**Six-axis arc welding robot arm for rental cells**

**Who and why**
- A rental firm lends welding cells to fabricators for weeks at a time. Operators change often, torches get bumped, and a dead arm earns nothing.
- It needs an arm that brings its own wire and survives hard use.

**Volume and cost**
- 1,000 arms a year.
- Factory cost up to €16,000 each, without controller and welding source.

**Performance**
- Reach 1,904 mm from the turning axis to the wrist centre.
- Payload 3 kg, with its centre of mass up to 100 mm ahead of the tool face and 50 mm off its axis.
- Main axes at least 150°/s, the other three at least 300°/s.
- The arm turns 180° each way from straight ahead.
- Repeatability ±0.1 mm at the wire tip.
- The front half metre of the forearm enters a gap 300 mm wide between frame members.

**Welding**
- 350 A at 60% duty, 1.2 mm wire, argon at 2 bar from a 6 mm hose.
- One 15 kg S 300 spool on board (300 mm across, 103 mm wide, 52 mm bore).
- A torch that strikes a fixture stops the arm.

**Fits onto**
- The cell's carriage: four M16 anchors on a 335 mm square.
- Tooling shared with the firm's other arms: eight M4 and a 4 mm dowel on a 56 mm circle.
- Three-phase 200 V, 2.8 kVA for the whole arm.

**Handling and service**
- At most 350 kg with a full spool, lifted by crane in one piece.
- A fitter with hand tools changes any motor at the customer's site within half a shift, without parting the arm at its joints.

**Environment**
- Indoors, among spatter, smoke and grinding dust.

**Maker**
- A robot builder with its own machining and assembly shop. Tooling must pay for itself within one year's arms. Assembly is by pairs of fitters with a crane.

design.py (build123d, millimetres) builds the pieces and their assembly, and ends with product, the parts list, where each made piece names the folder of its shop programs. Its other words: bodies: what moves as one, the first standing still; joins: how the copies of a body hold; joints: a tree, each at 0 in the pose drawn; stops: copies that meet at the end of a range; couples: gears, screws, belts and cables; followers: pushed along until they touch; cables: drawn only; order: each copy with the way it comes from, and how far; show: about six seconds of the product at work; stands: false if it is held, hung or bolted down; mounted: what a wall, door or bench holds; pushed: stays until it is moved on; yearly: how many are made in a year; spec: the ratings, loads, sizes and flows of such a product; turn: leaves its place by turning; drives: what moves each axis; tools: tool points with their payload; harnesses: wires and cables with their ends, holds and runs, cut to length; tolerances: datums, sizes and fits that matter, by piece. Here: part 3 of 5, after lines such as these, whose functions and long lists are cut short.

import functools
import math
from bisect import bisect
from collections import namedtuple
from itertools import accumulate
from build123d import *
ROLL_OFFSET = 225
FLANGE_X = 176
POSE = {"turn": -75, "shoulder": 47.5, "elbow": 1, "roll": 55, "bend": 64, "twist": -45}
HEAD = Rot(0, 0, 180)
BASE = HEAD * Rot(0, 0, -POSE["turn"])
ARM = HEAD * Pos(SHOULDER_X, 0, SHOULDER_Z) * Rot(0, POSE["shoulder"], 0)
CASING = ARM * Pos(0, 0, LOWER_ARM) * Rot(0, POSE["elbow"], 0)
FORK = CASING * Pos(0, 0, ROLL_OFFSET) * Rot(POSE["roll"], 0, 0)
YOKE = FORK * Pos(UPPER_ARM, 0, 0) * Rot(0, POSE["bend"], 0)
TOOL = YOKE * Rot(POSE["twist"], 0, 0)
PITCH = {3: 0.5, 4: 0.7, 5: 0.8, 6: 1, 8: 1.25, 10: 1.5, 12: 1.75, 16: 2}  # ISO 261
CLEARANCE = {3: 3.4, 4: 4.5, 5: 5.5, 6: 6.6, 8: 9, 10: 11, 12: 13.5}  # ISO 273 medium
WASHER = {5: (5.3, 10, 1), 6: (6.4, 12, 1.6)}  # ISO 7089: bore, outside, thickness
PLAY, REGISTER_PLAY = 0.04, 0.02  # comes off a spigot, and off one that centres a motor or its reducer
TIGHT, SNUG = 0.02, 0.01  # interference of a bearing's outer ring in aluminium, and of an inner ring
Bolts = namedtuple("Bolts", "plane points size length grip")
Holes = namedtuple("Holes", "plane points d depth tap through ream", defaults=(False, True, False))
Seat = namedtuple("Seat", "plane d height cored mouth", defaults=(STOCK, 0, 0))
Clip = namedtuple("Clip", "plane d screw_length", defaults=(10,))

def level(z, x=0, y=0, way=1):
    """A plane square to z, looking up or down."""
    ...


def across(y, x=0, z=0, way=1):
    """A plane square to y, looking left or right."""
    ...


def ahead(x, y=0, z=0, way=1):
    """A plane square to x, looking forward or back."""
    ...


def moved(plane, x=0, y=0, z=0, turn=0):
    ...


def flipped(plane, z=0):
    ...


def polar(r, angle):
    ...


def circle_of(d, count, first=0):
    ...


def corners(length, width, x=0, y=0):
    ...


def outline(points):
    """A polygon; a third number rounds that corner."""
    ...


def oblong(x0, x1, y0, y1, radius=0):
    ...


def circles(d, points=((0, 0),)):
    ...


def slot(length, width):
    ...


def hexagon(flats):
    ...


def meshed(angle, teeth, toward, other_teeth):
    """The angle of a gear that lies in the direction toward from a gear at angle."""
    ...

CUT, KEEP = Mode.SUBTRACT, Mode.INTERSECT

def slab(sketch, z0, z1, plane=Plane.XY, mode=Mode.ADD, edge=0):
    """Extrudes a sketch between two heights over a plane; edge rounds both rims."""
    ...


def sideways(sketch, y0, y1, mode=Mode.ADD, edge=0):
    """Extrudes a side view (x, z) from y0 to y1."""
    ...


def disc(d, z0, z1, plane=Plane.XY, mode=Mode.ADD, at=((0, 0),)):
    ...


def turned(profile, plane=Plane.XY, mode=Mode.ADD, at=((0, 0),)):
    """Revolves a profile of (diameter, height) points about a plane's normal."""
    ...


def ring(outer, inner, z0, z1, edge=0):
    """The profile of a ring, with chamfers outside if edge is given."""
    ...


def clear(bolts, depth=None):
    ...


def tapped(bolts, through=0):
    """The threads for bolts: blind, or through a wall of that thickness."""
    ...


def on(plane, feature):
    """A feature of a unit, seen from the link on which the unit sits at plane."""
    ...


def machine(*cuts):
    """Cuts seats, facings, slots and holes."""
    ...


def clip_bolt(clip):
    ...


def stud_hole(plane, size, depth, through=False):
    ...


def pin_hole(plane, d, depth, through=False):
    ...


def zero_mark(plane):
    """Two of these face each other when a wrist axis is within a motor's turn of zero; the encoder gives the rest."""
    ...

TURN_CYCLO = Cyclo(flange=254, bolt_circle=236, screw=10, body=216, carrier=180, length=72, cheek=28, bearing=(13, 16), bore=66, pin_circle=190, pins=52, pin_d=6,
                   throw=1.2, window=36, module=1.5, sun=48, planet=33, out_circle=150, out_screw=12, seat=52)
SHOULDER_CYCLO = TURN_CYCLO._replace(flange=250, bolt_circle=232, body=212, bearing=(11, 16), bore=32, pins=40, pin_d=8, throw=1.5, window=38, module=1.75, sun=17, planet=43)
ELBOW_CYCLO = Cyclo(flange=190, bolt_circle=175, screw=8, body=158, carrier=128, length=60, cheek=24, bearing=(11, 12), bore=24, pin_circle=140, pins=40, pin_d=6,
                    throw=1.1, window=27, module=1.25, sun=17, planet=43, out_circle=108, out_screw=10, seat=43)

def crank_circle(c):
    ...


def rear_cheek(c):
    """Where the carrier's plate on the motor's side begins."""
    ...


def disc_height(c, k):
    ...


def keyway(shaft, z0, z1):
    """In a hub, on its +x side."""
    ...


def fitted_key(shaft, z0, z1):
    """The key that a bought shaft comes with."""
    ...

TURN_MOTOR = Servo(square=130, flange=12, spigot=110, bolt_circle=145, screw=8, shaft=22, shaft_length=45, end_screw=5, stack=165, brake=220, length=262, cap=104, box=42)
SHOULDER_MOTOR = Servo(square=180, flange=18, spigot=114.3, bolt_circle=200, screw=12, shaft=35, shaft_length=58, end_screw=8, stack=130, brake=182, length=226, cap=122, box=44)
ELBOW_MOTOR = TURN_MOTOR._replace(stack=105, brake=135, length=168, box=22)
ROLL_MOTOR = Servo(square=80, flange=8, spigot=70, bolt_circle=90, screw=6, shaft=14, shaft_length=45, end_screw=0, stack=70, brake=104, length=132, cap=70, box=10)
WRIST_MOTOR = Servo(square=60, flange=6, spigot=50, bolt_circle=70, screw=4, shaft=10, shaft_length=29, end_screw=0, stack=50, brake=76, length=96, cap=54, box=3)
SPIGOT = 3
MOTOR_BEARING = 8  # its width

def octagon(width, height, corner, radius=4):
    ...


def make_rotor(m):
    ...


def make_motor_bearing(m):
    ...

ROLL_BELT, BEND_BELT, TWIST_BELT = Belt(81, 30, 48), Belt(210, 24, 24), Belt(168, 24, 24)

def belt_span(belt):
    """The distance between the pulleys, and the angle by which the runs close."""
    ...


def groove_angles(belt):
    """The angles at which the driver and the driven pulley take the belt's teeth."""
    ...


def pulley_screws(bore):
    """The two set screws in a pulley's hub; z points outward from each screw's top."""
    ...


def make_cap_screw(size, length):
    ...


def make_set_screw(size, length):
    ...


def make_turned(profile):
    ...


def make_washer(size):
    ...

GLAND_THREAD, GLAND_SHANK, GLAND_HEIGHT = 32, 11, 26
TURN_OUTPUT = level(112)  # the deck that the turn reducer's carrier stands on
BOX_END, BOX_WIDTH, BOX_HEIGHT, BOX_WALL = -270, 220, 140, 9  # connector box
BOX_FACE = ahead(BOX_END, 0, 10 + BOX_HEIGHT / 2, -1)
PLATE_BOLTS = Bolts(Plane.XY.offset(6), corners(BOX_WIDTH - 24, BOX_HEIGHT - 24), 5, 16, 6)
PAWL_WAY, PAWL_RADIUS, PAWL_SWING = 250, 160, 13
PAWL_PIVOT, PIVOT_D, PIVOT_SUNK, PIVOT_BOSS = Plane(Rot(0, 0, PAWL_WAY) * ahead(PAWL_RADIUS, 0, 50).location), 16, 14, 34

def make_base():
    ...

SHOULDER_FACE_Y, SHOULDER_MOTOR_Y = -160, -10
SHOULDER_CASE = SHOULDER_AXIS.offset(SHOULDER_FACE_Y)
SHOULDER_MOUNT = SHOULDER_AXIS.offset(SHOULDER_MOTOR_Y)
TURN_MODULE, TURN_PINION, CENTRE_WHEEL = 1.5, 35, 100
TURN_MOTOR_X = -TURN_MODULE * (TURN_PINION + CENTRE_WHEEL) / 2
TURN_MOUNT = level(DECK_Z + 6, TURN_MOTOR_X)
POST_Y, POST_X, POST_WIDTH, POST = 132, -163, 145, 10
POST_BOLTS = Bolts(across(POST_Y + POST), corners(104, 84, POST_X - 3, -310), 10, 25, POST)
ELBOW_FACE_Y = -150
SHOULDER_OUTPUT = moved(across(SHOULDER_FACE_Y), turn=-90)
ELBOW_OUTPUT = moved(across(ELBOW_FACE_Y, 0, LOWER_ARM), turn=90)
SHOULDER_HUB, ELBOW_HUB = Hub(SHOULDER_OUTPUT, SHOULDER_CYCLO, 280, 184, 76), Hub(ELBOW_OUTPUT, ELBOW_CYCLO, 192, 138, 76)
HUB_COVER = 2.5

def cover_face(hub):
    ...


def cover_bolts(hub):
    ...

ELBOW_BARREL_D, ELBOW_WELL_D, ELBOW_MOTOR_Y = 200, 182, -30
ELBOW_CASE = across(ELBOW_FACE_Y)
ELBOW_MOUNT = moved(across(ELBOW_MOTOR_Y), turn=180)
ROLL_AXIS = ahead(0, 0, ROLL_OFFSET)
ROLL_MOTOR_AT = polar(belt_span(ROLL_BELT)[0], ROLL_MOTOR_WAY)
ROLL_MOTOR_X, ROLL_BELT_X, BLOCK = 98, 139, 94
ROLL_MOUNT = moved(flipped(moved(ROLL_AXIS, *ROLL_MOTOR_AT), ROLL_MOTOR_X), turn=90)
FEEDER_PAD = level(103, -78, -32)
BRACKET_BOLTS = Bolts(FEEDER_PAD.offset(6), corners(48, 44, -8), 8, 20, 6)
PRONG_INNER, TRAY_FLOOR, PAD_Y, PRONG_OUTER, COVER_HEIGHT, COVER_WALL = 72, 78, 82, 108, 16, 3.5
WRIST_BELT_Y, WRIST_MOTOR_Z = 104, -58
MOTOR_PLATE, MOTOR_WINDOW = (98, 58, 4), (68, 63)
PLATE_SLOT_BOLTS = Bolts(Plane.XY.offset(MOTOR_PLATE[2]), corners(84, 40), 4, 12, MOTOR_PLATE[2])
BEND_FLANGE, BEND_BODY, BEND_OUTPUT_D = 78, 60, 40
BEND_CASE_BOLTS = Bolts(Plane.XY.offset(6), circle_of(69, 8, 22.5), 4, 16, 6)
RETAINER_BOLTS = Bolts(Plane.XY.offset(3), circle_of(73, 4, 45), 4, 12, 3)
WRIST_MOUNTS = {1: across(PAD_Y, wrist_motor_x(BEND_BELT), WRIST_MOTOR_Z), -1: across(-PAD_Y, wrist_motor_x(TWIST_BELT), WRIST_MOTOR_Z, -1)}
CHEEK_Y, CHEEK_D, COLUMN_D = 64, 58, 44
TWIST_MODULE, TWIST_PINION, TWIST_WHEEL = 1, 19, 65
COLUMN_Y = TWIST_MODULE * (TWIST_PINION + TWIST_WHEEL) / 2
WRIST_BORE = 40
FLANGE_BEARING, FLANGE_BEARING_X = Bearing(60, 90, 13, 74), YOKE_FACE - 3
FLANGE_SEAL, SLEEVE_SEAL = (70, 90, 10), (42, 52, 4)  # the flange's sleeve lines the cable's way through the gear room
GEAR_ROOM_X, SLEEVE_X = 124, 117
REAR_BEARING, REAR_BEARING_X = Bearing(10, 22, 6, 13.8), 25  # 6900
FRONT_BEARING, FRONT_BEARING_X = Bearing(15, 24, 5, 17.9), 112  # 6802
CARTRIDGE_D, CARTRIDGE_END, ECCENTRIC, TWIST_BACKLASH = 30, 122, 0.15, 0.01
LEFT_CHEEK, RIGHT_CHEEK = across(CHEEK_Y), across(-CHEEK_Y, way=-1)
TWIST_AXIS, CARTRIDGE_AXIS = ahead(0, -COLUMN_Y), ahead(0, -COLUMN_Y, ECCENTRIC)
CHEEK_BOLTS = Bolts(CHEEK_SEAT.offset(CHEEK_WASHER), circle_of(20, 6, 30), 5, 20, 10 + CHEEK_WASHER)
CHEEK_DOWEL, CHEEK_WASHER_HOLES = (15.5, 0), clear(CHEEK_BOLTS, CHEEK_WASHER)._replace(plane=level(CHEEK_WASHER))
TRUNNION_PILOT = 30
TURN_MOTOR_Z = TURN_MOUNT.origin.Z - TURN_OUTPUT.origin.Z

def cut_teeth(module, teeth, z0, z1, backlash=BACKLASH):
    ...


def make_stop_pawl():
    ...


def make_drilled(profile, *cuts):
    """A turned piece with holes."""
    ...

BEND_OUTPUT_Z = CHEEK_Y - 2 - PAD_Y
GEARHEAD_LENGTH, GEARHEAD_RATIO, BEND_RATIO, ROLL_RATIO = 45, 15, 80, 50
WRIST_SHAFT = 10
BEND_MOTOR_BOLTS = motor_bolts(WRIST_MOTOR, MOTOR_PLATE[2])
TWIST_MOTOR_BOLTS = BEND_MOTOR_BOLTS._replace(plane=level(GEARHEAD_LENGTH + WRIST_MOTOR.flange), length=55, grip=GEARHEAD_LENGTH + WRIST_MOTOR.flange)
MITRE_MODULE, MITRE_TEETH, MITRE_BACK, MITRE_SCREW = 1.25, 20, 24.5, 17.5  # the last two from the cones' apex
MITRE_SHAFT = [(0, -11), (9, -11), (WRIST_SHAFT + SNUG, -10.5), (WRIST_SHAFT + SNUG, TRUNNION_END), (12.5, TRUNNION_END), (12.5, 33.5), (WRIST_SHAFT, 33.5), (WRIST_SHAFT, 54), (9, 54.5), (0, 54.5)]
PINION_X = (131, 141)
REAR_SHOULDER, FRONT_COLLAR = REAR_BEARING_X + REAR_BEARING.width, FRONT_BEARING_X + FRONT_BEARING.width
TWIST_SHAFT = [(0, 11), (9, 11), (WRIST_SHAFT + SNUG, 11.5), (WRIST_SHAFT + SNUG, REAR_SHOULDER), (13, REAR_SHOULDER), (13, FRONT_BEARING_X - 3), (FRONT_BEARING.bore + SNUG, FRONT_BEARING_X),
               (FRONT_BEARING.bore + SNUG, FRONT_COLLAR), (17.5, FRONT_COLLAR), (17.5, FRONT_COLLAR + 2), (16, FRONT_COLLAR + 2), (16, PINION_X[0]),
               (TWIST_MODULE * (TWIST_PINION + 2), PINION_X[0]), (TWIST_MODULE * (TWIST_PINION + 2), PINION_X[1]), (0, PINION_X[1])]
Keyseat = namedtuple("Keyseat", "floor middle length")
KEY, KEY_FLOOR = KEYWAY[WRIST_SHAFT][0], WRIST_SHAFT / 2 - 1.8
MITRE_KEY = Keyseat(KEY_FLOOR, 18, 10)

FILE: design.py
MITRE_SHAFT_KEYS = [MITRE_KEY._replace(middle=MITRE_KEY.middle + COLUMN_Y - CHEEK_Y), Keyseat(KEY_FLOOR, 44, 16)]
REAR_SEAT, FRONT_SEAT = REAR_BEARING.outside - SNUG, FRONT_BEARING.outside - SNUG
CARTRIDGE_BORE = [(FRONT_SEAT + 1, CARTRIDGE_END), (FRONT_SEAT, CARTRIDGE_END - 0.5), (FRONT_SEAT, FRONT_BEARING_X - 0.1), (20, FRONT_BEARING_X - 0.1), (20, REAR_SHOULDER),
                  (REAR_SEAT, REAR_SHOULDER), (REAR_SEAT, REAR_BEARING_X + 0.5), (REAR_SEAT + 1, REAR_BEARING_X)]
CARTRIDGE_BLANK = [*ring(CARTRIDGE_D + 0.4, 0, REAR_BEARING_X, CARTRIDGE_END, 0.7)[1:-1], *CARTRIDGE_BORE]
CARTRIDGE_NOTCH = Keyseat(11, CARTRIDGE_END, 8)  # takes the key that turns it
TWIST_WHEEL_WIDTH, TWIST_WHEEL_BORE = 10, SLEEVE_SEAL[0] + 0.5
TWIST_WHEEL_BLANK = [(TWIST_WHEEL_BORE + 1, -TWIST_WHEEL_WIDTH), (TWIST_MODULE * (TWIST_WHEEL + 2), -TWIST_WHEEL_WIDTH), (TWIST_MODULE * (TWIST_WHEEL + 2), 0), (60 - PLAY, 0), (60 - PLAY, 2.3), (59, 2.8),
                     (TWIST_WHEEL_BORE, 2.8), (TWIST_WHEEL_BORE, 0.5 - TWIST_WHEEL_WIDTH)]
TWIST_WHEEL_BOLTS = Bolts(flipped(Plane.XY, -TWIST_WHEEL_WIDTH), circle_of(51, 6), 4, 20, TWIST_WHEEL_WIDTH + 3)
FLANGE_LENGTH, FLANGE_D = FLANGE_X - FLANGE_BEARING_X, 70
SLEEVE_END = SLEEVE_X - FLANGE_BEARING_X
TOOL_FLANGE = [(WRIST_BORE, SLEEVE_END), (SLEEVE_SEAL[0] - 0.8, SLEEVE_END), (SLEEVE_SEAL[0], SLEEVE_END + 1.5), (SLEEVE_SEAL[0], 3), (59, 3), (60, 3.5), (60, 13), (FLANGE_D - PLAY, 13),
               (FLANGE_D - PLAY, FLANGE_LENGTH - 1), (FLANGE_D - 1, FLANGE_LENGTH), (WRIST_BORE, FLANGE_LENGTH)]
TOOL_BOLTS = Bolts(level(6), circle_of(56, 8, 22.5), 4, 12, 6)
TOOL_DOWEL = [(0, 28)]
FLANGE_HOLES = [tapped(TWIST_WHEEL_BOLTS), on(level(FLANGE_LENGTH), tapped(TOOL_BOLTS)), pin_hole(level(FLANGE_LENGTH, *TOOL_DOWEL[0]), 4, 7)]


def make_bend_housing():
    d = BEND_OUTPUT_D + PLAY
    with BuildPart() as housing:
        turned([(d, -16), (BEND_BODY - 1, -16), (BEND_BODY - PLAY, -15.5), (BEND_BODY - PLAY, 0), (BEND_FLANGE, 0), (BEND_FLANGE, 6), (56, 6), (56, 14), (WRIST_SHAFT + 0.06, 14), (WRIST_SHAFT + 0.06, 10),
                (44.1, 10), (44.1, 3), (47, 3), (47, -7), (d, -7), (d, -8), (d + 7, -11.5), (d, -15)])
        machine(clear(BEND_CASE_BOLTS))
    return housing.part


def bend_output_threads():
    return Holes(flipped(Plane.XY, BEND_OUTPUT_Z), CHEEK_BOLTS.points, CHEEK_BOLTS.size, 10, True)


def make_bend_flexspline():
    d = BEND_OUTPUT_D - PLAY
    with BuildPart() as output:
        turned([(0, BEND_OUTPUT_Z), (d - 1, BEND_OUTPUT_Z), (d, BEND_OUTPUT_Z + 0.5), (d, -15), (d + 7, -11.5), (d, -8), (d, -6), (44, -6), (44, 9), (42.4, 9), (42.4, -4), (0, -4)])
        machine(bend_output_threads(), pin_hole(level(BEND_OUTPUT_Z, *CHEEK_DOWEL, -1), 5 + PLAY, 6))
    return output.part


def make_bend_wave_generator():
    with BuildPart() as shaft:
        turned([(0, -3.9), (WRIST_SHAFT, -3.9), (WRIST_SHAFT, 3), (42.2, 3), (42.2, 9), (14, 9), (14, 9.9), (WRIST_SHAFT, 9.9), (WRIST_SHAFT, 36), (0, 36)])
        fitted_key(WRIST_SHAFT, 18, 33)
    return shaft.part


def make_gearhead_case():
    m = WRIST_MOTOR
    with BuildPart() as case:
        slab(octagon(m.square, m.square, 0.09 * m.square, 2), 0, GEARHEAD_LENGTH)
        turned(ring(m.spigot - PLAY, 0, -SPIGOT, 1, 0.5))
        turned([(0, -SPIGOT), (WRIST_SHAFT + 0.06, -SPIGOT), (WRIST_SHAFT + 0.06, 5), (44, 5), (44, 30), (24, 30), (24, GEARHEAD_LENGTH - 4), (m.spigot, GEARHEAD_LENGTH - 4), (m.spigot, GEARHEAD_LENGTH), (0, GEARHEAD_LENGTH)], mode=CUT)
        machine(clear(TWIST_MOTOR_BOLTS))
    return case.part


def make_gearhead_carrier():
    with BuildPart() as carrier:
        disc(WRIST_SHAFT, -WRIST_MOTOR.shaft_length, 6)
        fitted_key(WRIST_SHAFT, 3 - WRIST_MOTOR.shaft_length, -10)
        disc(40, 5.1, 13)
        disc(13.6, 13, 29.9, at=circle_of(30, 3))  # planets
    return carrier.part


def make_gearhead_sun():
    end = GEARHEAD_LENGTH - WRIST_MOTOR.shaft_length
    with BuildPart() as sun:
        turned([(0, 14), (16, 14), (16, 31), (22, 31), (22, 41), (WRIST_SHAFT - 0.02, 41), (WRIST_SHAFT - 0.02, end), (0, end)])
        keyway(WRIST_SHAFT, end, 41)
    return sun.part


def make_motor_plate():
    length, width, thickness = MOTOR_PLATE
    with BuildPart() as plate:
        with BuildSketch():
            RectangleRounded(length, width, 6)
            Circle(WRIST_MOTOR.spigot / 2 + 0.1, mode=CUT)
            with Locations(*PLATE_SLOT_BOLTS.points):
                SlotCenterToCenter(3, CLEARANCE[4], mode=CUT)
        extrude(amount=thickness)
        machine(motor_plate_threads())
    return plate.part


def motor_plate_threads():
    return Holes(level(MOTOR_PLATE[2]), BEND_MOTOR_BOLTS.points, 4, MOTOR_PLATE[2], True)


def make_retainer():
    return make_drilled(ring(BEND_FLANGE + 4, 60, 0, RETAINER_BOLTS.grip), clear(RETAINER_BOLTS))


def make_mitre_gear():
    """The apex is the origin, and the hub looks to +z."""
    r, m, inner = MITRE_MODULE * MITRE_TEETH / 2, MITRE_MODULE, 0.72
    flank = [(-1.4 * m, 0.92 * m), (-0.6 * m, 0.91 * m), (0, 0.78 * m), (0.5 * m, 0.595 * m), (m, 0.355 * m)]  # height over the pitch cone, half thickness
    heel = [Vector(r + h * math.sqrt(0.5), side * w, r - h * math.sqrt(0.5)) for side in (1, -1) for h, w in flank[::side]]
    root_r, root_z = r - 1.25 * m * math.sqrt(0.5), r + 1.25 * m * math.sqrt(0.5)
    tooth = Solid.make_loft([Wire.make_polygon([p * f for p in heel]) for f in (inner, 1)], ruled=True)
    with BuildPart() as mitre:
        turned([(WRIST_SHAFT, inner * root_z), (2 * inner * root_r, inner * root_z), (2 * root_r, root_z), (2 * root_r, 15), (18, 15), (18, MITRE_BACK - 1), (12.5, MITRE_BACK - 1), (12.5, MITRE_BACK), (WRIST_SHAFT, MITRE_BACK)])
        with PolarLocations(0, MITRE_TEETH):
            add(tooth)
        keyway(WRIST_SHAFT, 0, MITRE_BACK)
        disc(3, -5, 1, mitre_screw(), CUT)
    return mitre.part


def keyseat_plane(seat):
    return Plane((seat.floor, 0, seat.middle), x_dir=(0, 0, 1), z_dir=(1, 0, 0))


def cut_keyseats(*seats):
    for seat in seats:
        slab(slot(seat.length, KEY), 0, 5, keyseat_plane(seat), CUT)


def make_key(seat):
    """DIN 6885 A."""
    with BuildPart() as key:
        slab(slot(seat.length, KEY), 0, KEY)
    return key.part


def make_cartridge():
    """Its bore lies on the z axis."""
    with BuildPart() as cartridge:
        turned(CARTRIDGE_BLANK)
        disc(CARTRIDGE_D - REGISTER_PLAY, REAR_BEARING_X, CARTRIDGE_END, mode=KEEP, at=[(0, -ECCENTRIC)])
        cut_keyseats(CARTRIDGE_NOTCH)
    return cartridge.part


def make_mitre_shaft():
    with BuildPart() as shaft:
        turned(MITRE_SHAFT)
        cut_keyseats(*MITRE_SHAFT_KEYS)
    return shaft.part


def make_end_cap():
    return make_turned([(0, 0), (TRUNNION_PILOT, 0), (TRUNNION_PILOT, 5), (TRUNNION_PILOT - 1, 6), (TRUNNION_PILOT - 4, 6), (TRUNNION_PILOT - 4, 2), (0, 2)])


def make_twist_shaft():
    with BuildPart() as shaft:
        turned(TWIST_SHAFT)
        cut_keyseats(MITRE_KEY)
        cut_teeth(TWIST_MODULE, TWIST_PINION, *PINION_X, TWIST_BACKLASH)
    return shaft.part


def make_twist_wheel():
    with BuildPart() as wheel:
        turned(TWIST_WHEEL_BLANK)
        cut_teeth(TWIST_MODULE, TWIST_WHEEL, -TWIST_WHEEL_WIDTH, 0, TWIST_BACKLASH)
        machine(clear(TWIST_WHEEL_BOLTS))
    return wheel.part


def mitre_screw():
    return ahead(-WRIST_SHAFT / 2 - 4, 0, MITRE_SCREW, -1)


# ---------------------------------------------------------------- Torch; z = 0 is the tool flange's face
MOUNT_D, INSULATOR, SENSOR_END, BOOT_END, SOCKET_END = 98, 12, 48, 112, 140
SENSOR_BOLTS = Bolts(level(INSULATOR + 22), circle_of(84, 4, 45), 4, 30, 22)
SENSOR_PILOT, SENSOR_DOWEL = 42, (0, -42)  # they locate the sensor on the insulator
SENSOR_PLUG = level(INSULATOR - 3, 0, 16.8, -1)  # the socket of its break contact
TORCH_INSULATOR = [(FLANGE_D + 1, -2), (MOUNT_D, -2), (MOUNT_D, INSULATOR), (SENSOR_PILOT, INSULATOR), (SENSOR_PILOT, 0), (FLANGE_D, 0), (FLANGE_D, -1.5)]
INSULATOR_CUTS = [*[Seat(level(6, x, y), 8, INSULATOR - 6) for x, y in TOOL_BOLTS.points], clear(TOOL_BOLTS), tapped(SENSOR_BOLTS, INSULATOR + 2),
                  pin_hole(level(INSULATOR, *TOOL_DOWEL[0]), 4 + PLAY, INSULATOR, True), pin_hole(level(INSULATOR, *SENSOR_DOWEL), 4 + PLAY, 7)]
TWIST_ZERO = zero_mark(ahead(MOUNT_D / 2, 0, 4))

# The neck is a copper conductor in an insulating sleeve and a dead brass jacket, whose key clocks it in the sensor
NECK_D, NECK_START, NECK_STRAIGHT, NECK_RADIUS, NECK_BEND, NECK_END = 22, 116, 86, 90, 31, 36
JACKET_BORE, CONDUCTOR_D, CONDUCTOR_BORE, CONDUCTOR_START, NECK_KEY = 19, 16, 10, 84, 4
NECK_O_RING, NECK_O_RING_Z = (13.5, 1.5), CONDUCTOR_START + 4
NUT_THREAD, NUT_START, FERRULE = 32, 116, 6
NECK_NUT = [(NUT_THREAD, NUT_START), (40, NUT_START), (42, NUT_START + 1), (42, SOCKET_END + 12), (33, SOCKET_END + 20), (33, SOCKET_END + 25), (31, SOCKET_END + 26), (NECK_D + 1, SOCKET_END + 26),
            (NECK_D + 1, SOCKET_END + FERRULE),
            (NUT_THREAD - 1.5, SOCKET_END + FERRULE), (NUT_THREAD - 1.5, SOCKET_END + 2), (NUT_THREAD, SOCKET_END + 2)]
SPANNER_HOLE = Holes(across(-21, 0, NUT_START + 12, -1), [(0, 0)], 4.2, 3, False, False)  # for a pin spanner DIN 1810 B
NECK_TIP = Pos(0, -NECK_RADIUS, NECK_START + NECK_STRAIGHT) * Rot(NECK_BEND, 0, 0) * Pos(0, NECK_RADIUS, NECK_END)
NOZZLE_THREAD, NOZZLE_LENGTH, NOZZLE_THREAD_END = 20, 78, 29
HOLDER_THREAD, HOLDER_THREAD_END, HOLDER_END, GAS_BORE, GAS_BORE_END = 14, 26, 52, 8, 37
STUB_THREAD, STUB_PITCH, STUB_LENGTH, STUB_RELIEF = 12, 1, 11, 10.6  # the tip holder screws into the conductor
TIP_HOLDER = [(GAS_BORE, -STUB_LENGTH), (STUB_RELIEF, -STUB_LENGTH), (STUB_THREAD, 0.7 - STUB_LENGTH), (STUB_THREAD, -2), (STUB_RELIEF, -2), (STUB_RELIEF, 0), (CONDUCTOR_D + 1, 0), (CONDUCTOR_D + 1, 4),
              (11.8, 4), (11.8, 8), (HOLDER_THREAD, 8), (HOLDER_THREAD, HOLDER_THREAD_END), (12, HOLDER_THREAD_END), (12, HOLDER_END),
              (6, HOLDER_END), (6, HOLDER_END - 10), (5, HOLDER_END - 10), (5, GAS_BORE_END + 0.55), (GAS_BORE, GAS_BORE_END)]
GAS_HOLES = [Holes(Plane(Rot(0, 0, a) * ahead(6, 0, 33).location), [(0, 0)], 2.5, 12) for a in (0, 90)]
NOZZLE_INSULATOR = [(HOLDER_THREAD, 4), (CONDUCTOR_D + 1.4, 4), (CONDUCTOR_D + 1.4, 0.3), (JACKET_BORE + 0.2, 0.3), (JACKET_BORE + 0.2, -3.5), (25, -3.5),
                    (25, 6), (NOZZLE_THREAD, 6), (NOZZLE_THREAD, HOLDER_THREAD_END), (HOLDER_THREAD, HOLDER_THREAD_END)]
NOZZLE_COLLAR = 28
NOZZLE = [(NOZZLE_THREAD, 6), (27, 6), (27, NOZZLE_COLLAR), (25, NOZZLE_COLLAR + 1), (25, NOZZLE_LENGTH - 16), (19, NOZZLE_LENGTH + 6), (16, NOZZLE_LENGTH + 6), (NOZZLE_THREAD - 1.5, NOZZLE_LENGTH - 16),
          (NOZZLE_THREAD - 1.5, NOZZLE_THREAD_END), (NOZZLE_THREAD, NOZZLE_THREAD_END)]
TIP_SHANK = 7


def make_sensor_housing():
    pilot = SENSOR_PLUG.origin.Z
    with BuildPart() as housing:
        turned([(28, pilot), (SENSOR_PILOT - 1, pilot), (SENSOR_PILOT - PLAY, pilot + 0.5), (SENSOR_PILOT - PLAY, INSULATOR), (MOUNT_D, INSULATOR), (MOUNT_D, SENSOR_END - 10, 10), (MOUNT_D - 6, SENSOR_END),
                (46, SENSOR_END), (46, SENSOR_END - 4), (70, SENSOR_END - 4), (70, INSULATOR + 4), (38, INSULATOR + 4), (38, INSULATOR), (28, INSULATOR)])
        turned(ring(4, 0, -5, 1, 0.3), level(INSULATOR, *SENSOR_DOWEL))
        machine(clear(SENSOR_BOLTS), *[Seat(moved(SENSOR_BOLTS.plane, x, y), 8, 20) for x, y in SENSOR_BOLTS.points])
        for angle in range(0, 360, 60):  # the sunk screws of its shell
            head = Plane(Rot(0, 0, angle) * ahead(MOUNT_D / 2 - 1.5, 0, INSULATOR + 8).location)
            disc(6, 0, 2, head, CUT)
            slab(hexagon(2.5), -2, 0, head, CUT)
    return housing.part


SENSOR_CONDUCTOR = [(26, INSULATOR + 4), (26, 32), (21, 32), (21, BOOT_END - 2)]
SENSOR_SLEEVE = [(30, INSULATOR + 1), (30, 34), (25, 34), (25, NECK_START - 1)]


def make_sensor_socket():
    """It takes the neck's jacket and key; a spring holds its plate on the housing's seat."""
    with BuildPart() as socket:
        turned([(30, INSULATOR + 4), (34, INSULATOR + 4), (34, SENSOR_END - 10), (69.8, SENSOR_END - 10), (69.8, SENSOR_END - 4), (36, SENSOR_END - 4), (36, BOOT_END + 1), (NUT_THREAD, BOOT_END + 1),
                (NUT_THREAD, SOCKET_END), (NECK_D + 1, SOCKET_END), (NECK_D + PLAY, SOCKET_END - 0.5), (NECK_D + PLAY, NECK_START - 1), *SENSOR_SLEEVE[:0:-1]])
        slab(oblong(-NECK_KEY / 2, NECK_KEY / 2, 0, NECK_D / 2 + 2.2), SOCKET_END - 14, SOCKET_END, mode=CUT)
    return socket.part


def make_sensor_sleeve():
    """It keeps the welding current from socket, nut and housing."""
    return make_turned([(26, INSULATOR + 1), *SENSOR_SLEEVE, (CONDUCTOR_D + 1.4, NECK_START - 1), (CONDUCTOR_D + 1.4, BOOT_END - 2), *SENSOR_CONDUCTOR[:0:-1]])


def make_sensor_conductor():
    """It takes the cable at one end; the neck's conductor plugs into a band of contact springs at the other."""
    bore = CONDUCTOR_D + REGISTER_PLAY
    return make_turned([(CONDUCTOR_BORE, INSULATOR + 4), *SENSOR_CONDUCTOR, (bore + 1, BOOT_END - 2), (bore, BOOT_END - 4), (bore, CONDUCTOR_START - 2.1), (CONDUCTOR_BORE, CONDUCTOR_START - 2.1)])


def make_sensor_boot():
    z = SENSOR_END
    with BuildPart() as boot:
        turned([(66, z), (90, z), (90, z + 14, 5), (78, z + 22, 4), (82, z + 32, 6), (56, BOOT_END, 6), (36, BOOT_END), (36, BOOT_END - 4), (50, BOOT_END - 4), (70, z + 32), (66, z + 22)])
        disc(8, z, BOOT_END, mode=CUT, at=SENSOR_BOLTS.points)
    return boot.part


def along_neck(outside, bore, start, beyond=0):
    """A tube on the neck's centre line."""
    with BuildPart() as tube:
        with BuildLine(Plane.YZ) as path:
            Line((0, start), (0, NECK_START + NECK_STRAIGHT))
            bend = CenterArc((-NECK_RADIUS, NECK_START + NECK_STRAIGHT), NECK_RADIUS, 0, NECK_BEND)
            Line(bend @ 1, bend @ 1 + (bend % 1) * (NECK_END + beyond))
        with BuildSketch(level(start)):
            Circle(outside / 2)
            Circle(bore / 2, mode=CUT)
        sweep(path=path.wire())
    return tube.part


def make_neck_jacket():
    with BuildPart() as jacket:
        add(along_neck(NECK_D, JACKET_BORE, NECK_START + 3, -4))
        turned(ring(29, NECK_D - 1, SOCKET_END, SOCKET_END + FERRULE))
        slab(oblong(0.01 - NECK_KEY / 2, NECK_KEY / 2 - 0.01, NECK_D / 2 - 1, NECK_D / 2 + 2), SOCKET_END - 12, SOCKET_END)
    return jacket.part


def make_neck_sleeve():
    return along_neck(JACKET_BORE, CONDUCTOR_D, NECK_START)


def make_neck_conductor():
    with BuildPart() as conductor:
        add(along_neck(CONDUCTOR_D, CONDUCTOR_BORE, CONDUCTOR_START))
        turned(ring(CONDUCTOR_D + 1, NECK_O_RING[0], NECK_O_RING_Z - 1, NECK_O_RING_Z + 1), mode=CUT)
        disc(STUB_THREAD, -STUB_LENGTH - 2, 0, Plane(NECK_TIP), CUT)
    return conductor.part


def make_neck_liner():
    """It leads the wire to the contact tip. Its flat nipple is shut in behind the neck, and lets the gas by."""
    with BuildPart() as liner:
        add(along_neck(4, 1.6, CONDUCTOR_START - 2, HOLDER_END - TIP_SHANK))
        slab((circles(CONDUCTOR_D - 0.2) & oblong(-2.4, 2.4, -9, 9)) - circles(3), CONDUCTOR_START - 2, CONDUCTOR_START)
    return liner.part


def make_contact_tip():
    return make_turned([(1.4, HOLDER_END - TIP_SHANK), (6, HOLDER_END - TIP_SHANK), (6, HOLDER_END), (8, HOLDER_END), (8, HOLDER_END + 23), (4, HOLDER_END + 30), (1.4, HOLDER_END + 30)])


# ---------------------------------------------------------------- Wire feeder; its origin is the tray's lower front edge
BRACKET, FEEDER_INSULATOR, SHEET = 6, 10, 2
FEEDER_AT = Pos(-56, 0, FEEDER_PAD.origin.Z + BRACKET + FEEDER_INSULATOR)
FEEDER = CASING * FEEDER_AT
FEEDER_LENGTH, FEEDER_HEIGHT, FEEDER_CROWN, FEEDER_FAR, FEEDER_NEAR, LID_SEAM = 272, 220, 240, -74, 92, 165
WIRE_Z = ROLL_OFFSET - FEEDER_AT.position.Z
# The feed unit is at welding potential: it stands on a pad, and its screws pass through insulating bushes
FEED_PAD, BUSH_D, BUSH_FLANGE = 3, 9, 3
FEED_FOOT, BUSH_LENGTH = SHEET + FEED_PAD, BRACKET + FEEDER_INSULATOR + SHEET + 2
UNDER_HEAD = BRACKET + FEEDER_INSULATOR + BUSH_FLANGE + WASHER[6][2]
FEEDER_BOLTS = Bolts(level(-UNDER_HEAD, way=-1), [(-60, -30), (-170, -30), (-170, 40), (-100, 40)], 6, 35, UNDER_HEAD + FEED_FOOT)
BUSH_POINTS = [(u, -v) for u, v in FEEDER_BOLTS.points]
TIE_BAR = 12
# x, z of each tie bar, and the way that its cross screws' heads look
TIE_BARS = [(-26, FEEDER_HEIGHT - SHEET - TIE_BAR / 2, 0), (-185, FEEDER_HEIGHT - SHEET - TIE_BAR / 2, 0), (-SHEET - TIE_BAR / 2, 24, 90), (SHEET + TIE_BAR / 2 - FEEDER_LENGTH, 30, -90)]
TIE_LENGTH = FEEDER_NEAR - FEEDER_FAR
TIE_CROSS_BOLTS = Bolts(level(TIE_BAR / 2 + SHEET), [(0, -56), (0, 56)], 4, 10, SHEET)
TIE_END_BOLTS = [Bolts(across(side * (TIE_LENGTH / 2 + SHEET), way=side), [(0, 0)], 4, 10, SHEET) for side in (1, -1)]
FEED_ROLL = across(0, -120, WIRE_Z - 20.6)
CURRENT_STUD, GAS_PORT, FEEDER_SOCKET = across(FEEDER_NEAR + SHEET, -44, 132), ahead(0, -48, 182), ahead(0, -48, 62)
SENSOR_SOCKET = ahead(0, -12, 158)
FEEDER_THREAD, SENSOR_THREAD = 20, 12  # of the panel connectors
WIRE_INLET = ahead(-FEEDER_LENGTH - 22, 0, WIRE_Z, -1)
TORCH_PLUG_END, STUD_HOLE = 116, 31
LUG_SEAT, LUG, LUG_BARREL, LUG_LENGTH = moved(CURRENT_STUD, z=6, turn=20), 3, 17, 46


def tie_places():
    return [Pos(x, (FEEDER_NEAR + FEEDER_FAR) / 2, z) * Rot(0, turn, 0) for x, z, turn in TIE_BARS]


def folded(points, thickness):
    """The section of a bent strip. The points (x, z, outer radius) run along its face; the metal lies to their left."""
    ways = [(Vector(*b[:2]) - Vector(*a[:2])).normalized() for a, b in zip(points, points[1:])]
    face, back = [], []
    for point, before, after in zip(points, ways[:1] + ways, ways + ways[-1:]):
        mean = before + after
        inner = Vector(*point[:2]) + Vector(-mean.Y, mean.X) * (thickness / (1 + before.dot(after)))
        radii = [(r,) for r in (point[2], point[2] - thickness)][::1 if before.cross(after).Z > 0 else -1] if len(point) == 3 else [(), ()]
        face.append((*point[:2], *radii[0]))
        back.append((inner.X, inner.Y, *radii[1]))
    return outline(face + back[::-1])


TRAY_LINE = [(-FEEDER_LENGTH, LID_SEAM - 0.5), (-FEEDER_LENGTH, 0, 4), (0, 0, 4), (0, FEEDER_HEIGHT - SHEET - 0.5)]


def make_feeder_tray():
    with BuildPart() as tray:
        sideways(folded(TRAY_LINE, SHEET), FEEDER_FAR + 0.3, FEEDER_NEAR - 0.3)
        for plane, d in ((ahead(0, 0, WIRE_Z), 40), (GAS_PORT, 12.5), (FEEDER_SOCKET, FEEDER_THREAD + 0.5), (SENSOR_SOCKET, SENSOR_THREAD + 0.5), (WIRE_INLET.offset(-22), 20)):
            disc(d, -SHEET, 0, plane, CUT)
        machine(clear(FEEDER_BOLTS)._replace(d=BUSH_D + 1), *[on(Plane(place), clear(TIE_CROSS_BOLTS)) for place in tie_places()[2:]])
    return tray.part


LID_LINE = [(0, FEEDER_HEIGHT), (-204, FEEDER_HEIGHT, 4), (-224, FEEDER_CROWN, 4), (-FEEDER_LENGTH, FEEDER_CROWN, 26), (-FEEDER_LENGTH, LID_SEAM)]


def make_feeder_lid():
    with BuildPart() as lid:
        sideways(folded(LID_LINE, SHEET), FEEDER_FAR + 0.3, FEEDER_NEAR - 0.3)
        machine(*[on(Plane(place), clear(TIE_CROSS_BOLTS)) for place in tie_places()[:2]])
    return lid.part


def make_feeder_side(near):
    with BuildPart() as side:
        slab(outline([(*LID_LINE[0], 2), *LID_LINE[1:-1], (-FEEDER_LENGTH, 0, 4), (0, 0, 4)]), 0, SHEET)
        disc(CLEARANCE[4], 0, SHEET, mode=CUT, at=[bar[:2] for bar in TIE_BARS])
        if near:
            disc(STUD_HOLE, 0, SHEET, mode=CUT, at=[(CURRENT_STUD.origin.X, CURRENT_STUD.origin.Z)])
    return side.part


def tie_bar_holes():
    return [tapped(TIE_CROSS_BOLTS, TIE_BAR), *map(tapped, TIE_END_BOLTS)]


def make_tie_bar():
    with BuildPart() as bar:
        Box(TIE_BAR, TIE_LENGTH, TIE_BAR)
        machine(*tie_bar_holes())
    return bar.part


def make_feeder_plate(thickness, head_room):
    """The steel bracket, and the insulator over it with room for the bracket's screw heads."""
    x, y = FEEDER_PAD.origin.X - FEEDER_AT.position.X, FEEDER_PAD.origin.Y
    with BuildPart() as plate:
        slab(outline([(-190, -72, 10), (22, -72, 8), (22, 8, 8), (-6, 8, 4), (-6, 46, 8), (-190, 46, 10)]), 0, thickness)
        disc(15 if head_room else CLEARANCE[8], 0, thickness, level(0, x, y), CUT, BRACKET_BOLTS.points)
        disc(BUSH_D + 0.6, 0, thickness, mode=CUT, at=BUSH_POINTS)
    return plate.part


def make_feed_pad():
    with BuildPart() as pad:
        slab(oblong(-188, -14, -56, 48, 8) - circles(BUSH_D + 0.6, BUSH_POINTS), 0, FEED_PAD)
    return pad.part


def make_insulating_bush():
    return make_turned([(6.3, -BUSH_FLANGE), (16, -BUSH_FLANGE), (16, 0), (BUSH_D, 0), (BUSH_D, BUSH_LENGTH), (6.3, BUSH_LENGTH)])


def make_screw_cap():
    """It grips an insulating bush's flange, and covers the live screw head."""
    return make_turned([(0, -14), (19, -14, 2), (19, 0), (15.5, 0), (15.5, -12.5), (0, -12.5)])


def make_feed_body():
    """Foot, feed plate, guides and pressure lever, with the gear case and the housing of the disc motor."""
    with BuildPart() as unit:
        slab(oblong(-184, -16, -52, 44, 6), FEED_FOOT, FEED_FOOT + 14)
        sideways(oblong(-200, -20, 10, 170, 10), 8, 20)
        turned([(0, 20), (90, 20), (90, 52), (116, 52), (116, 84, 6), (0, 84)], FEED_ROLL)
        turned([(0, 8), (12.06, 8), (12.06, 62), (100, 62), (100, 68), (0, 68)], FEED_ROLL, CUT)
        for x0, x1 in ((-94, -20), (-200, -146)):
            sideways(oblong(x0, x1, WIRE_Z - 16, WIRE_Z + 16, 3), -16, 8)
        disc(40, -6, 8, moved(FEED_ROLL, 0, -41.2))  # pressure roll
        sideways(oblong(-190, -84, 152, 166, 5), -10, 8)
        turned([(0, 160), (10, 160), (10, 176), (24, 176), (24, 198, 3), (0, 198)], level(0, -96))  # pressure knob
        disc(24, -30, -20, ahead(0, 0, WIRE_Z), CUT)
        disc(12, -200, -185, ahead(0, 0, WIRE_Z), CUT)
        disc(2, -200, -20, ahead(0, 0, WIRE_Z), CUT)
        machine(tapped(FEEDER_BOLTS, 14), *feed_body_threads())
    return unit.part


def feed_body_threads():
    return [stud_hole(across(20, CURRENT_STUD.origin.X, CURRENT_STUD.origin.Z), 12, 12, True), stud_hole(ahead(-200, 0, WIRE_Z, -1), 12, 15, True)]


def make_feed_roll():
    return make_turned([(0, -6), (40, -6), (40, 6), (16, 6), (16, 7.9), (12, 7.9), (12, 62.1), (96, 62.1), (96, 66), (0, 66)])


def make_current_stud():
    reach = CURRENT_STUD.origin.Y - 20
    with BuildPart() as stud:
        turned([(0, -reach - 12), (12, -reach - 12), (12, -reach), (20, -reach), (20, -6), (26, -6), (26, 6), (10, 6), (10, 22), (0, 22)])
        slab(hexagon(30), -13, -SHEET - BUSH_FLANGE)
    return stud.part


def make_stud_bush():
    """It steadies the current stud in the feeder's side, and insulates it."""
    return make_turned([(26.1, -SHEET - BUSH_FLANGE), (42, -SHEET - BUSH_FLANGE), (42, -SHEET), (STUD_HOLE - 0.4, -SHEET), (STUD_HOLE - 0.4, 4), (STUD_HOLE - 2, 5), (26.1, 5)])


def make_cable_lug():
    with BuildPart() as lug:
        slab(outline([(-11, -11, 10), (22, -11, 3), (22, 11, 3), (-11, 11, 10)]) - circles(10.5), 0, LUG)
        turned([(0, 18), (LUG_BARREL, 18, 3), (LUG_BARREL, LUG_LENGTH), (0, LUG_LENGTH)], ahead(0, 0, LUG_BARREL / 2 + 0.5))
    return lug.part


def make_lug_boot():
    """It grips the lug's nut, and shuts nut, stud and lug in against the feeder's side. Its notch goes over the lug's barrel."""
    with BuildPart() as boot:
        slab(outline([(-18, -18, 17), (26, -18, 5), (26, 18, 5), (-18, 18, 17)]), -6, 20.5)
        slab(outline([(-16, -16, 15), (24, -16, 3), (24, 16, 3), (-16, 16, 15)]), -6, 18.5, mode=CUT)
        turned(ring(22, 18.1, 4, 19))
        slab(outline([(-8.7, -7), (8.7, -7), (8.7, 17.7, 8.6), (-8.7, 17.7, 8.6)]), 23, 27, Plane.YZ, CUT)
    return boot.part


def make_inlet_guide():
    reach = -200 - WIRE_INLET.origin.X
    return make_turned([(2, -reach - 12), (12, -reach - 12), (12, -reach), (16, -reach), (16, 0, 2), (2, 0)])


def make_torch_plug():
    return make_turned([(2, -29), (24, -29), (24, -20), (34, -20), (34, 6), (50, 6, 2), (50, 34, 4), (42, 38), (42, 70, 20), (29, TORCH_PLUG_END), (2, TORCH_PLUG_END)])


def make_gas_valve():
    with BuildPart() as valve:
        slab(oblong(-13, 13, -13, 13, 2), -36, -SHEET)
        disc(26, 13, 44, ahead(0, 0, -20))  # coil
        turned([(0, -SHEET), (12, -SHEET), (12, 26, 2), (0, 26)])
    return valve.part


def make_bulkhead(thread, flats, length, wall, bore=0):
    """A round socket or coupling: a hexagon outside the wall, a thread for a nut behind it."""
    with BuildPart() as fitting:
        turned([(0, -wall - 8), (thread, -wall - 8), (thread, 0), (thread - 2, 0), (thread - 2, length, 1), (0, length)])
        slab(hexagon(flats), 0, 5)
        if bore:
            disc(bore, -wall - 8, length, mode=CUT)
    return fitting.part


# ---------------------------------------------------------------- Spool, on its post
HOLDER, SHELL_WALL = 6, 3
HOLDER_X, HOLDER_TOP = -195, 1096
SPOOL_AXIS = across(POST_Y + POST + HOLDER, -205, 856)
HOLDER_BOLTS = Bolts(across(POST_Y + POST + HOLDER), [(HOLDER_X + 60, -610), (HOLDER_X - 60, -610), (HOLDER_X, -542)], 10, 16, HOLDER)
SPINDLE_BOLTS = Bolts(flipped(Plane.XY, -HOLDER), circle_of(64, 3, 90), 8, 20, HOLDER + SHELL_WALL)
SPINDLE_FLANGE, SLEEVE_D = 11, 16  # three sleeves take the screws' force past the shell
COVER_D, SHELL_DEPTH, LID_DEPTH, LID_LAP, LID_CROWN = 340, 62, 146, 14, 7
SPOOL_D, SPOOL_WIDTH, SPOOL_BORE, SPOOL_Z = 300, 103, 52, 20  # EN ISO 544 S 300
WIRE_OUTLET = level(HOLDER_TOP, HOLDER_X - 4, 185)
LID_GAP = 1.8  # the lid sits on three bushes that stand proud of the shell
SHELL_RIM = COVER_D - 2 * (SHELL_WALL + LID_GAP)
LID_BOLTS = [Bolts(Plane(Rot(0, 0, angle) * ahead(COVER_D / 2 + 0.1, 0, SHELL_DEPTH - LID_LAP / 2).location), [(0, 0)], 4, 8, SHELL_WALL + 0.1) for angle in (75, 170, 232)]
INSERT_D = 5.6
SHELL_SLOT, LID_SLOT = (22, SHELL_DEPTH + 1), (88, SHELL_DEPTH - LID_LAP - 1)  # floor and mouth of each half of the wire's opening
LID_HOLES = [Holes(bolts.plane, bolts.points, 5, SHELL_WALL + 1) for bolts in LID_BOLTS]
INSERT_HOLES = [holes._replace(plane=holes.plane.offset(-SHELL_WALL - LID_GAP), d=INSERT_D) for holes in LID_HOLES]
HOLDER_LINE = [(POST_Y + POST + 66, HOLDER_TOP), (POST_Y + POST, HOLDER_TOP, 2 * HOLDER + 1), (POST_Y + POST, 500)]


def make_spool_post():
    x0, x1 = POST_X - POST_WIDTH / 2, POST_X + POST_WIDTH / 2
    with BuildPart() as post:
        sideways(outline([(x0, 242, 4), (x1, 242, 4), (x1, 630, 4), (HOLDER_X - 78, 630, 4), (HOLDER_X - 78, 604, 4), (x0, 566, 8)]), POST_Y, POST_Y + POST)
        machine(clear(POST_BOLTS), tapped(HOLDER_BOLTS, POST))
    return post.part


def make_spool_holder():
    y = POST_Y + POST
    half = [(104, 616, 6), (104, 644, 6), (84, 660, 10), (84, 900, 20), (36, 990, 20), (36, HOLDER_TOP + 1)]
    with BuildPart() as holder:
        slab(folded(HOLDER_LINE, HOLDER), -320, -70, Plane.YZ)
        sideways(outline([(HOLDER_X, 504, 8), *[(HOLDER_X + u, *rest) for u, *rest in half], *[(HOLDER_X - u, *rest) for u, *rest in half[::-1]]]), y - 1, y + 70, KEEP)
        machine(clear(HOLDER_BOLTS), on(SPOOL_AXIS, clear(SPINDLE_BOLTS)), Holes(WIRE_OUTLET, [(0, 0)], 16.5, HOLDER))
        disc(12, -HOLDER, 0, SPOOL_AXIS, CUT)  # clears the stump of the shell's gate
    return holder.part


def shell_profile(inset):
    rim = SHELL_RIM - 2 * inset
    return [(0, inset), (rim - 2.2, inset, 10 - inset), (rim, SHELL_DEPTH), (0, SHELL_DEPTH)]


def shell_moulding():
    with BuildPart() as shell:
        turned(shell_profile(0))
        turned(shell_profile(SHELL_WALL), mode=CUT)
        wire_slot(*SHELL_SLOT)
        machine(clear(SPINDLE_BOLTS)._replace(d=SLEEVE_D + 0.4))
    return shell.part


def make_spool_shell():
    with BuildPart() as shell:
        add(shell_moulding())
        machine(*INSERT_HOLES)
    return shell.part


def wire_slot(floor, mouth, mode=CUT):
    """Shell and lid each have half of the opening through which the wire leaves any turn of the spool."""
    slab(outline([(-68, floor, 6), (68, floor, 6), (72, mouth), (-72, mouth)]), SHELL_RIM / 2 - 26, COVER_D, Plane.XZ, mode)


def lid_profile(inset):
    lip, rim = SHELL_DEPTH - LID_LAP, COVER_D - 2 * inset
    return [(0, lip), (rim + 0.3, lip), (rim - 3, LID_DEPTH - inset, 12 - inset), (120, LID_DEPTH + LID_CROWN - inset, 1200), (0, LID_DEPTH + LID_CROWN - inset)]


def lid_moulding():
    with BuildPart() as lid:
        turned(lid_profile(0))
        turned(lid_profile(SHELL_WALL), mode=CUT)
        wire_slot(*LID_SLOT)
    return lid.part


def make_spool_lid():
    with BuildPart() as lid:
        add(lid_moulding())
        machine(*LID_HOLES)
    return lid.part


def make_spindle():
    with BuildPart() as spindle:
        turned([(0, SHELL_WALL), (84, SHELL_WALL), (84, SHELL_WALL + SPINDLE_FLANGE), (30, SHELL_WALL + SPINDLE_FLANGE), (30, 118), (40, 118), (40, 124), (0, 124)])
        machine(tapped(SPINDLE_BOLTS, SPINDLE_FLANGE))
    return spindle.part


def make_spool_hub():
    low, top = SHELL_WALL + SPINDLE_FLANGE, SPOOL_Z + SPOOL_WIDTH
    return make_turned([(30.1, low), (50, low), (50, low + 2), (120, low + 2), (120, SPOOL_Z), (SPOOL_BORE - 0.4, SPOOL_Z), (SPOOL_BORE - 0.4, top - 2), (50, top - 2),
                        (50, top + 14), (42, top + 14), (42, 118), (30.1, 118)])


def make_spool():
    z0, z1 = SPOOL_Z, SPOOL_Z + SPOOL_WIDTH
    return make_turned([(SPOOL_BORE, z0), (SPOOL_D, z0), (SPOOL_D, z0 + 5), (SPOOL_D - 20, z0 + 5), (SPOOL_D - 20, z1 - 5), (SPOOL_D, z1 - 5), (SPOOL_D, z1), (200, z1), (196, z0 + 8), (76, z0 + 8), (72, z1), (SPOOL_BORE, z1)])


# ---------------------------------------------------------------- Covers, connector plate and battery board
BASE_SOCKETS = [level(PLATE_BOLTS.grip, x) for x in (-62, -10)]  # power, encoders
SOCKET_BOLTS = Bolts(level(4), corners(32, 103), 4, 10, 4)  # heavy-duty housing, size 16 B
SOCKET_WINDOW = (35, 86)
BASE_FEEDER_SOCKET, BASE_GAS_PORT = level(PLATE_BOLTS.grip, 36, 40), level(PLATE_BOLTS.grip, 70, 40)
BOARD, BOARD_THICKNESS, STANDOFF, STANDOFF_THREAD = (64, 42), 1.6, 8, 6
BOARD_AT = moved(flipped(Plane.XY, -STANDOFF), 54, 32)
BOARD_BOLTS = Bolts(level(BOARD_THICKNESS), corners(BOARD[0] - 8, BOARD[1] - 8), 3, 6, BOARD_THICKNESS)
BELL_D, BELL_RIM, BELL_HEIGHT, BELL_WALL = 120, 144, 38, 3
BELL_OUTSIDE = [(0, 0), (BELL_D - 4, 0, 4), (BELL_D, BELL_HEIGHT - BELL_WALL, 5), (BELL_RIM - 0.2, BELL_HEIGHT - BELL_WALL), (BELL_RIM, BELL_HEIGHT), (0, BELL_HEIGHT)]
BATTERY_CLIP = Clip(moved(flipped(Plane.XY), 56, -22, turn=90), 14, 8)


def make_hub_cover(hub):
    """One of two halves, which close round the laid harness."""
    with BuildPart() as half:
        turned(ring(hub.mouth + 30, GLAND_THREAD + 0.4, 0, HUB_COVER))
        slab(oblong(0.15, hub.d, -hub.d, hub.d), 0, HUB_COVER, mode=KEEP)
        machine(clear(cover_bolts(hub)))
    return half.part


def make_cable_bell():
    """The harness leaves through it, and the welding lead winds round it. Its slot goes over the harness, and looks along the beam, where neither ever lies."""
    with BuildPart() as bell:
        turned(BELL_OUTSIDE)
        turned([(0, 0), (GLAND_THREAD + 0.4, 0), (GLAND_THREAD + 0.6, BELL_WALL), (BELL_D - 4 - 2 * BELL_WALL, BELL_WALL, 2), (BELL_D - 2 * BELL_WALL, BELL_HEIGHT, 8),
                (BELL_D + 20, BELL_HEIGHT), (0, BELL_HEIGHT + 10)], mode=CUT)
        slab(outline([(-10.5, -1), (10.5, -1), (13.5, BELL_HEIGHT + 1), (-13.5, BELL_HEIGHT + 1)]), 0, BELL_RIM, Plane.YZ, CUT)
    return bell.part


def connector_plate_drilling():
    return [*[on(socket, tapped(SOCKET_BOLTS, PLATE_BOLTS.grip)) for socket in BASE_SOCKETS], tapped(clip_bolt(BATTERY_CLIP), PLATE_BOLTS.grip),
            Holes(BOARD_AT.offset(-STANDOFF), BOARD_BOLTS.points, BOARD_BOLTS.size, PLATE_BOLTS.grip, True)]


def make_connector_plate():
    w, h = SOCKET_WINDOW
    with BuildPart() as plate:
        slab(oblong(-BOX_WIDTH / 2, BOX_WIDTH / 2, -BOX_HEIGHT / 2, BOX_HEIGHT / 2, 14), 0, PLATE_BOLTS.grip)
        for socket in BASE_SOCKETS:
            slab(oblong(-w / 2, w / 2, -h / 2, h / 2, 3), -PLATE_BOLTS.grip, 0, socket, CUT)
        disc(FEEDER_THREAD + 0.5, -PLATE_BOLTS.grip, 0, BASE_FEEDER_SOCKET, CUT)
        disc(12.5, -PLATE_BOLTS.grip, 0, BASE_GAS_PORT, CUT)
        machine(clear(PLATE_BOLTS), *connector_plate_drilling())
    return plate.part


def make_base_socket():
    w, h = SOCKET_WINDOW
    with BuildPart() as socket:
        slab(oblong(-21.5, 21.5, -56.5, 56.5, 4), 0, 4)
        slab(oblong(-21.5, 21.5, -46.5, 46.5, 5), 4, 28)
        slab(oblong(1 - w / 2, w / 2 - 1, 1 - h / 2, h / 2 - 1, 3), -12, 0)
        slab(oblong(-w / 2, w / 2, -h / 2, h / 2, 3), 14, 28, mode=CUT)
        disc(2.5, 14, 24, at=[(x, y) for x in (-12, -4, 4, 12) for y in range(-36, 37, 8)])
        machine(clear(SOCKET_BOLTS))
    return socket.part


def make_standoff():
    size, flats = BOARD_BOLTS.size, 5.5
    neck, relief = size - 1.3 * PITCH[size], 1.5 * PITCH[size]
    with BuildPart() as standoff:
        turned(ring(1.18 * flats, 0, 0, STANDOFF, 0.08 * flats))
        slab(hexagon(flats), 0, STANDOFF, moved(Plane.XY, turn=30), KEEP)
        turned([(0, -STANDOFF_THREAD), (size - 0.6, -STANDOFF_THREAD), (size, 0.3 - STANDOFF_THREAD), (size, -relief), (neck, -relief), (neck, 0), (0, 0)])
        disc(size, STANDOFF - STANDOFF_THREAD, STANDOFF, mode=CUT)
    return standoff.part


def make_battery_board():
    with BuildPart() as board:
        slab(oblong(-BOARD[0] / 2, BOARD[0] / 2, -BOARD[1] / 2, BOARD[1] / 2), 0, BOARD_THICKNESS)
        disc(3.2, 0, BOARD_THICKNESS, mode=CUT, at=BOARD_BOLTS.points)
    return board.part


# ---------------------------------------------------------------- Where the moving parts stand
def spun(place, angle):
    return place * Rot(0, 0, angle)


def angle_in(frame, place):
    """How far place is turned about the z axis of frame."""
    x = Plane(frame.inverse() * place).x_dir
    return math.degrees(math.atan2(x.Y, x.X))


Train = namedtuple("Train", "cyclo carrier case bearings o_ring cranks discs sun")


def cyclo_train(c, carrier, case):
    crank = c.pins * angle_in(carrier, case)
    return Train(c, carrier, case, [case * Pos(0, 0, z) for z in (c.cheek - c.bearing[1], rear_cheek(c))], case * Pos(0, 0, c.seat + 4.7),
                 [spun(carrier * Pos(x, y), crank) for x, y in circle_of(crank_circle(c), 3)],
                 [spun(carrier * Pos(*polar(c.throw, crank + 180 * k), disc_height(c, k)), 180 * k) for k in (0, 1)],
                 spun(carrier, meshed(crank, c.planet, 180, c.sun)))


def belt_train(belt, driver, driven, hubs):
    """The belt and its two pulleys; driver is a place in the belt's plane, driven a point, hubs the side of each pulley's hub."""
    to = (driver.inverse() * Pos(driven)).position
    loop = spun(driver, math.degrees(math.atan2(to.Y, to.X)))
    return [loop, *[spun(loop * Pos(x, 0), angle) * Rot(0 if hub > 0 else 180, 0, 0) for x, angle, hub in zip((0, belt_span(belt)[0]), groove_angles(belt), hubs)]]


def at(frame, plane):
    return frame * plane.location


def screws(frame, bolts):
    return [at(frame, bolts.plane) * Pos(x, y) * make_cap_screw(bolts.size, bolts.length) for x, y in bolts.points]


def washers(frame, bolts):
    return [at(frame, bolts.plane) * Pos(x, y, -WASHER[bolts.size][2]) * make_washer(bolts.size) for x, y in bolts.points]


def up(place, z):
    return place * Pos(0, 0, z)


TURN = cyclo_train(TURN_CYCLO, at(BASE, TURN_OUTPUT), at(HEAD, TURN_OUTPUT))
SHOULDER = cyclo_train(SHOULDER_CYCLO, at(ARM, SHOULDER_OUTPUT), at(HEAD, SHOULDER_CASE))
ELBOW = cyclo_train(ELBOW_CYCLO, at(ARM, ELBOW_OUTPUT), at(CASING, ELBOW_CASE))
SHOULDER_MOTOR_Z, ELBOW_MOTOR_Z = SHOULDER_MOTOR_Y - SHOULDER_FACE_Y, ELBOW_MOTOR_Y - ELBOW_FACE_Y
TURN_SHAFT = spun(TURN.case * Pos(TURN_MOTOR_X, 0), meshed(angle_in(TURN.case, TURN.sun), CENTRE_WHEEL, 180, TURN_PINION))
ROLL_LOOP, ROLL_DRIVER, ROLL_DRIVEN = belt_train(ROLL_BELT, at(CASING, moved(ROLL_AXIS, *ROLL_MOTOR_AT, ROLL_BELT_X)), at(CASING, ROLL_AXIS).position, (-1, 1))
BEND_PLATE, TWIST_PLATE = at(FORK, WRIST_MOUNTS[1]), at(FORK, WRIST_MOUNTS[-1])
BEND_LOOP, BEND_DRIVER, BEND_DRIVEN = belt_train(BEND_BELT, up(BEND_PLATE, WRIST_BELT_Y - PAD_Y), YOKE.position, (-1, 1))
TWIST_LOOP, TWIST_DRIVER, TWIST_DRIVEN = belt_train(TWIST_BELT, up(TWIST_PLATE, WRIST_BELT_Y - PAD_Y), YOKE.position, (-1, 1))
GEARHEAD = spun(TWIST_PLATE * Rot(180, 0, 0), 90)
PINION_ANGLE = meshed(POSE["twist"], TWIST_WHEEL, 180, TWIST_PINION)
TWIST_PINION_AT = spun(at(YOKE, TWIST_AXIS), PINION_ANGLE)
MITRES = [spun(at(YOKE, across(-COLUMN_Y, way=-1)), 180 / MITRE_TEETH - PINION_ANGLE), TWIST_PINION_AT]
MITRE_SHAFT_AT, TWIST_PULLEY = up(MITRES[0], CHEEK_Y - COLUMN_Y), up(MITRES[0], WRIST_BELT_Y - COLUMN_Y)
TRUNNION_AT, WRIST_OUTPUT, TORCH = at(YOKE, RIGHT_CHEEK), at(TOOL, ahead(FLANGE_BEARING_X)), at(TOOL, ahead(FLANGE_X))
PLATE, SPOOL = at(BASE, BOX_FACE), at(HEAD, SPOOL_AXIS)
HUB_COVERS = [at(ARM, cover_face(hub)) for hub in (SHOULDER_HUB, ELBOW_HUB)]
ARM_HARNESS_D = 20

Motor = namedtuple("Motor", "servo case rotor")
MOTORS = {"Turn": Motor(TURN_MOTOR, at(HEAD, TURN_MOUNT), up(TURN_SHAFT, TURN_MOTOR_Z)),
          "Shoulder": Motor(SHOULDER_MOTOR, at(HEAD, SHOULDER_MOUNT), up(SHOULDER.sun, SHOULDER_MOTOR_Z)),
          "Elbow": Motor(ELBOW_MOTOR, at(CASING, ELBOW_MOUNT), up(ELBOW.sun, ELBOW_MOTOR_Z)),
          "Roll": Motor(ROLL_MOTOR, at(CASING, ROLL_MOUNT), up(ROLL_DRIVER, ROLL_BELT_X - ROLL_MOTOR_X)),
          "Bend": Motor(WRIST_MOTOR, spun(BEND_PLATE * Rot(180, 0, 0), 90), up(BEND_DRIVER, WRIST_BELT_Y - PAD_Y)),
          "Twist": Motor(WRIST_MOTOR, up(GEARHEAD, GEARHEAD_LENGTH), up(GEARHEAD, GEARHEAD_LENGTH))}


def motor_part(name, make):
    servo, case, rotor = MOTORS[name]
    return (rotor if make is make_rotor else case) * make(servo)


def motor_bearings(name):
    servo, case, _ = MOTORS[name]
    return copies([up(case, z) for z in (0, servo.stack - MOTOR_BEARING)], make_motor_bearing(servo))


def copies(places, piece):
    return [place * piece for place in places]


def set_screws(pulley, bore=WRIST_SHAFT):
    return copies([at(pulley, plane) for plane in pulley_screws(bore)], make_set_screw(4, 5))


if __name__ == "__main__":
    assembly = Compound(children=[
        BASE * make_base(),  # Base-1

        spun(at(BASE, PAWL_PIVOT), PAWL_SWING) * make_stop_pawl(),  # Stop pawl-1
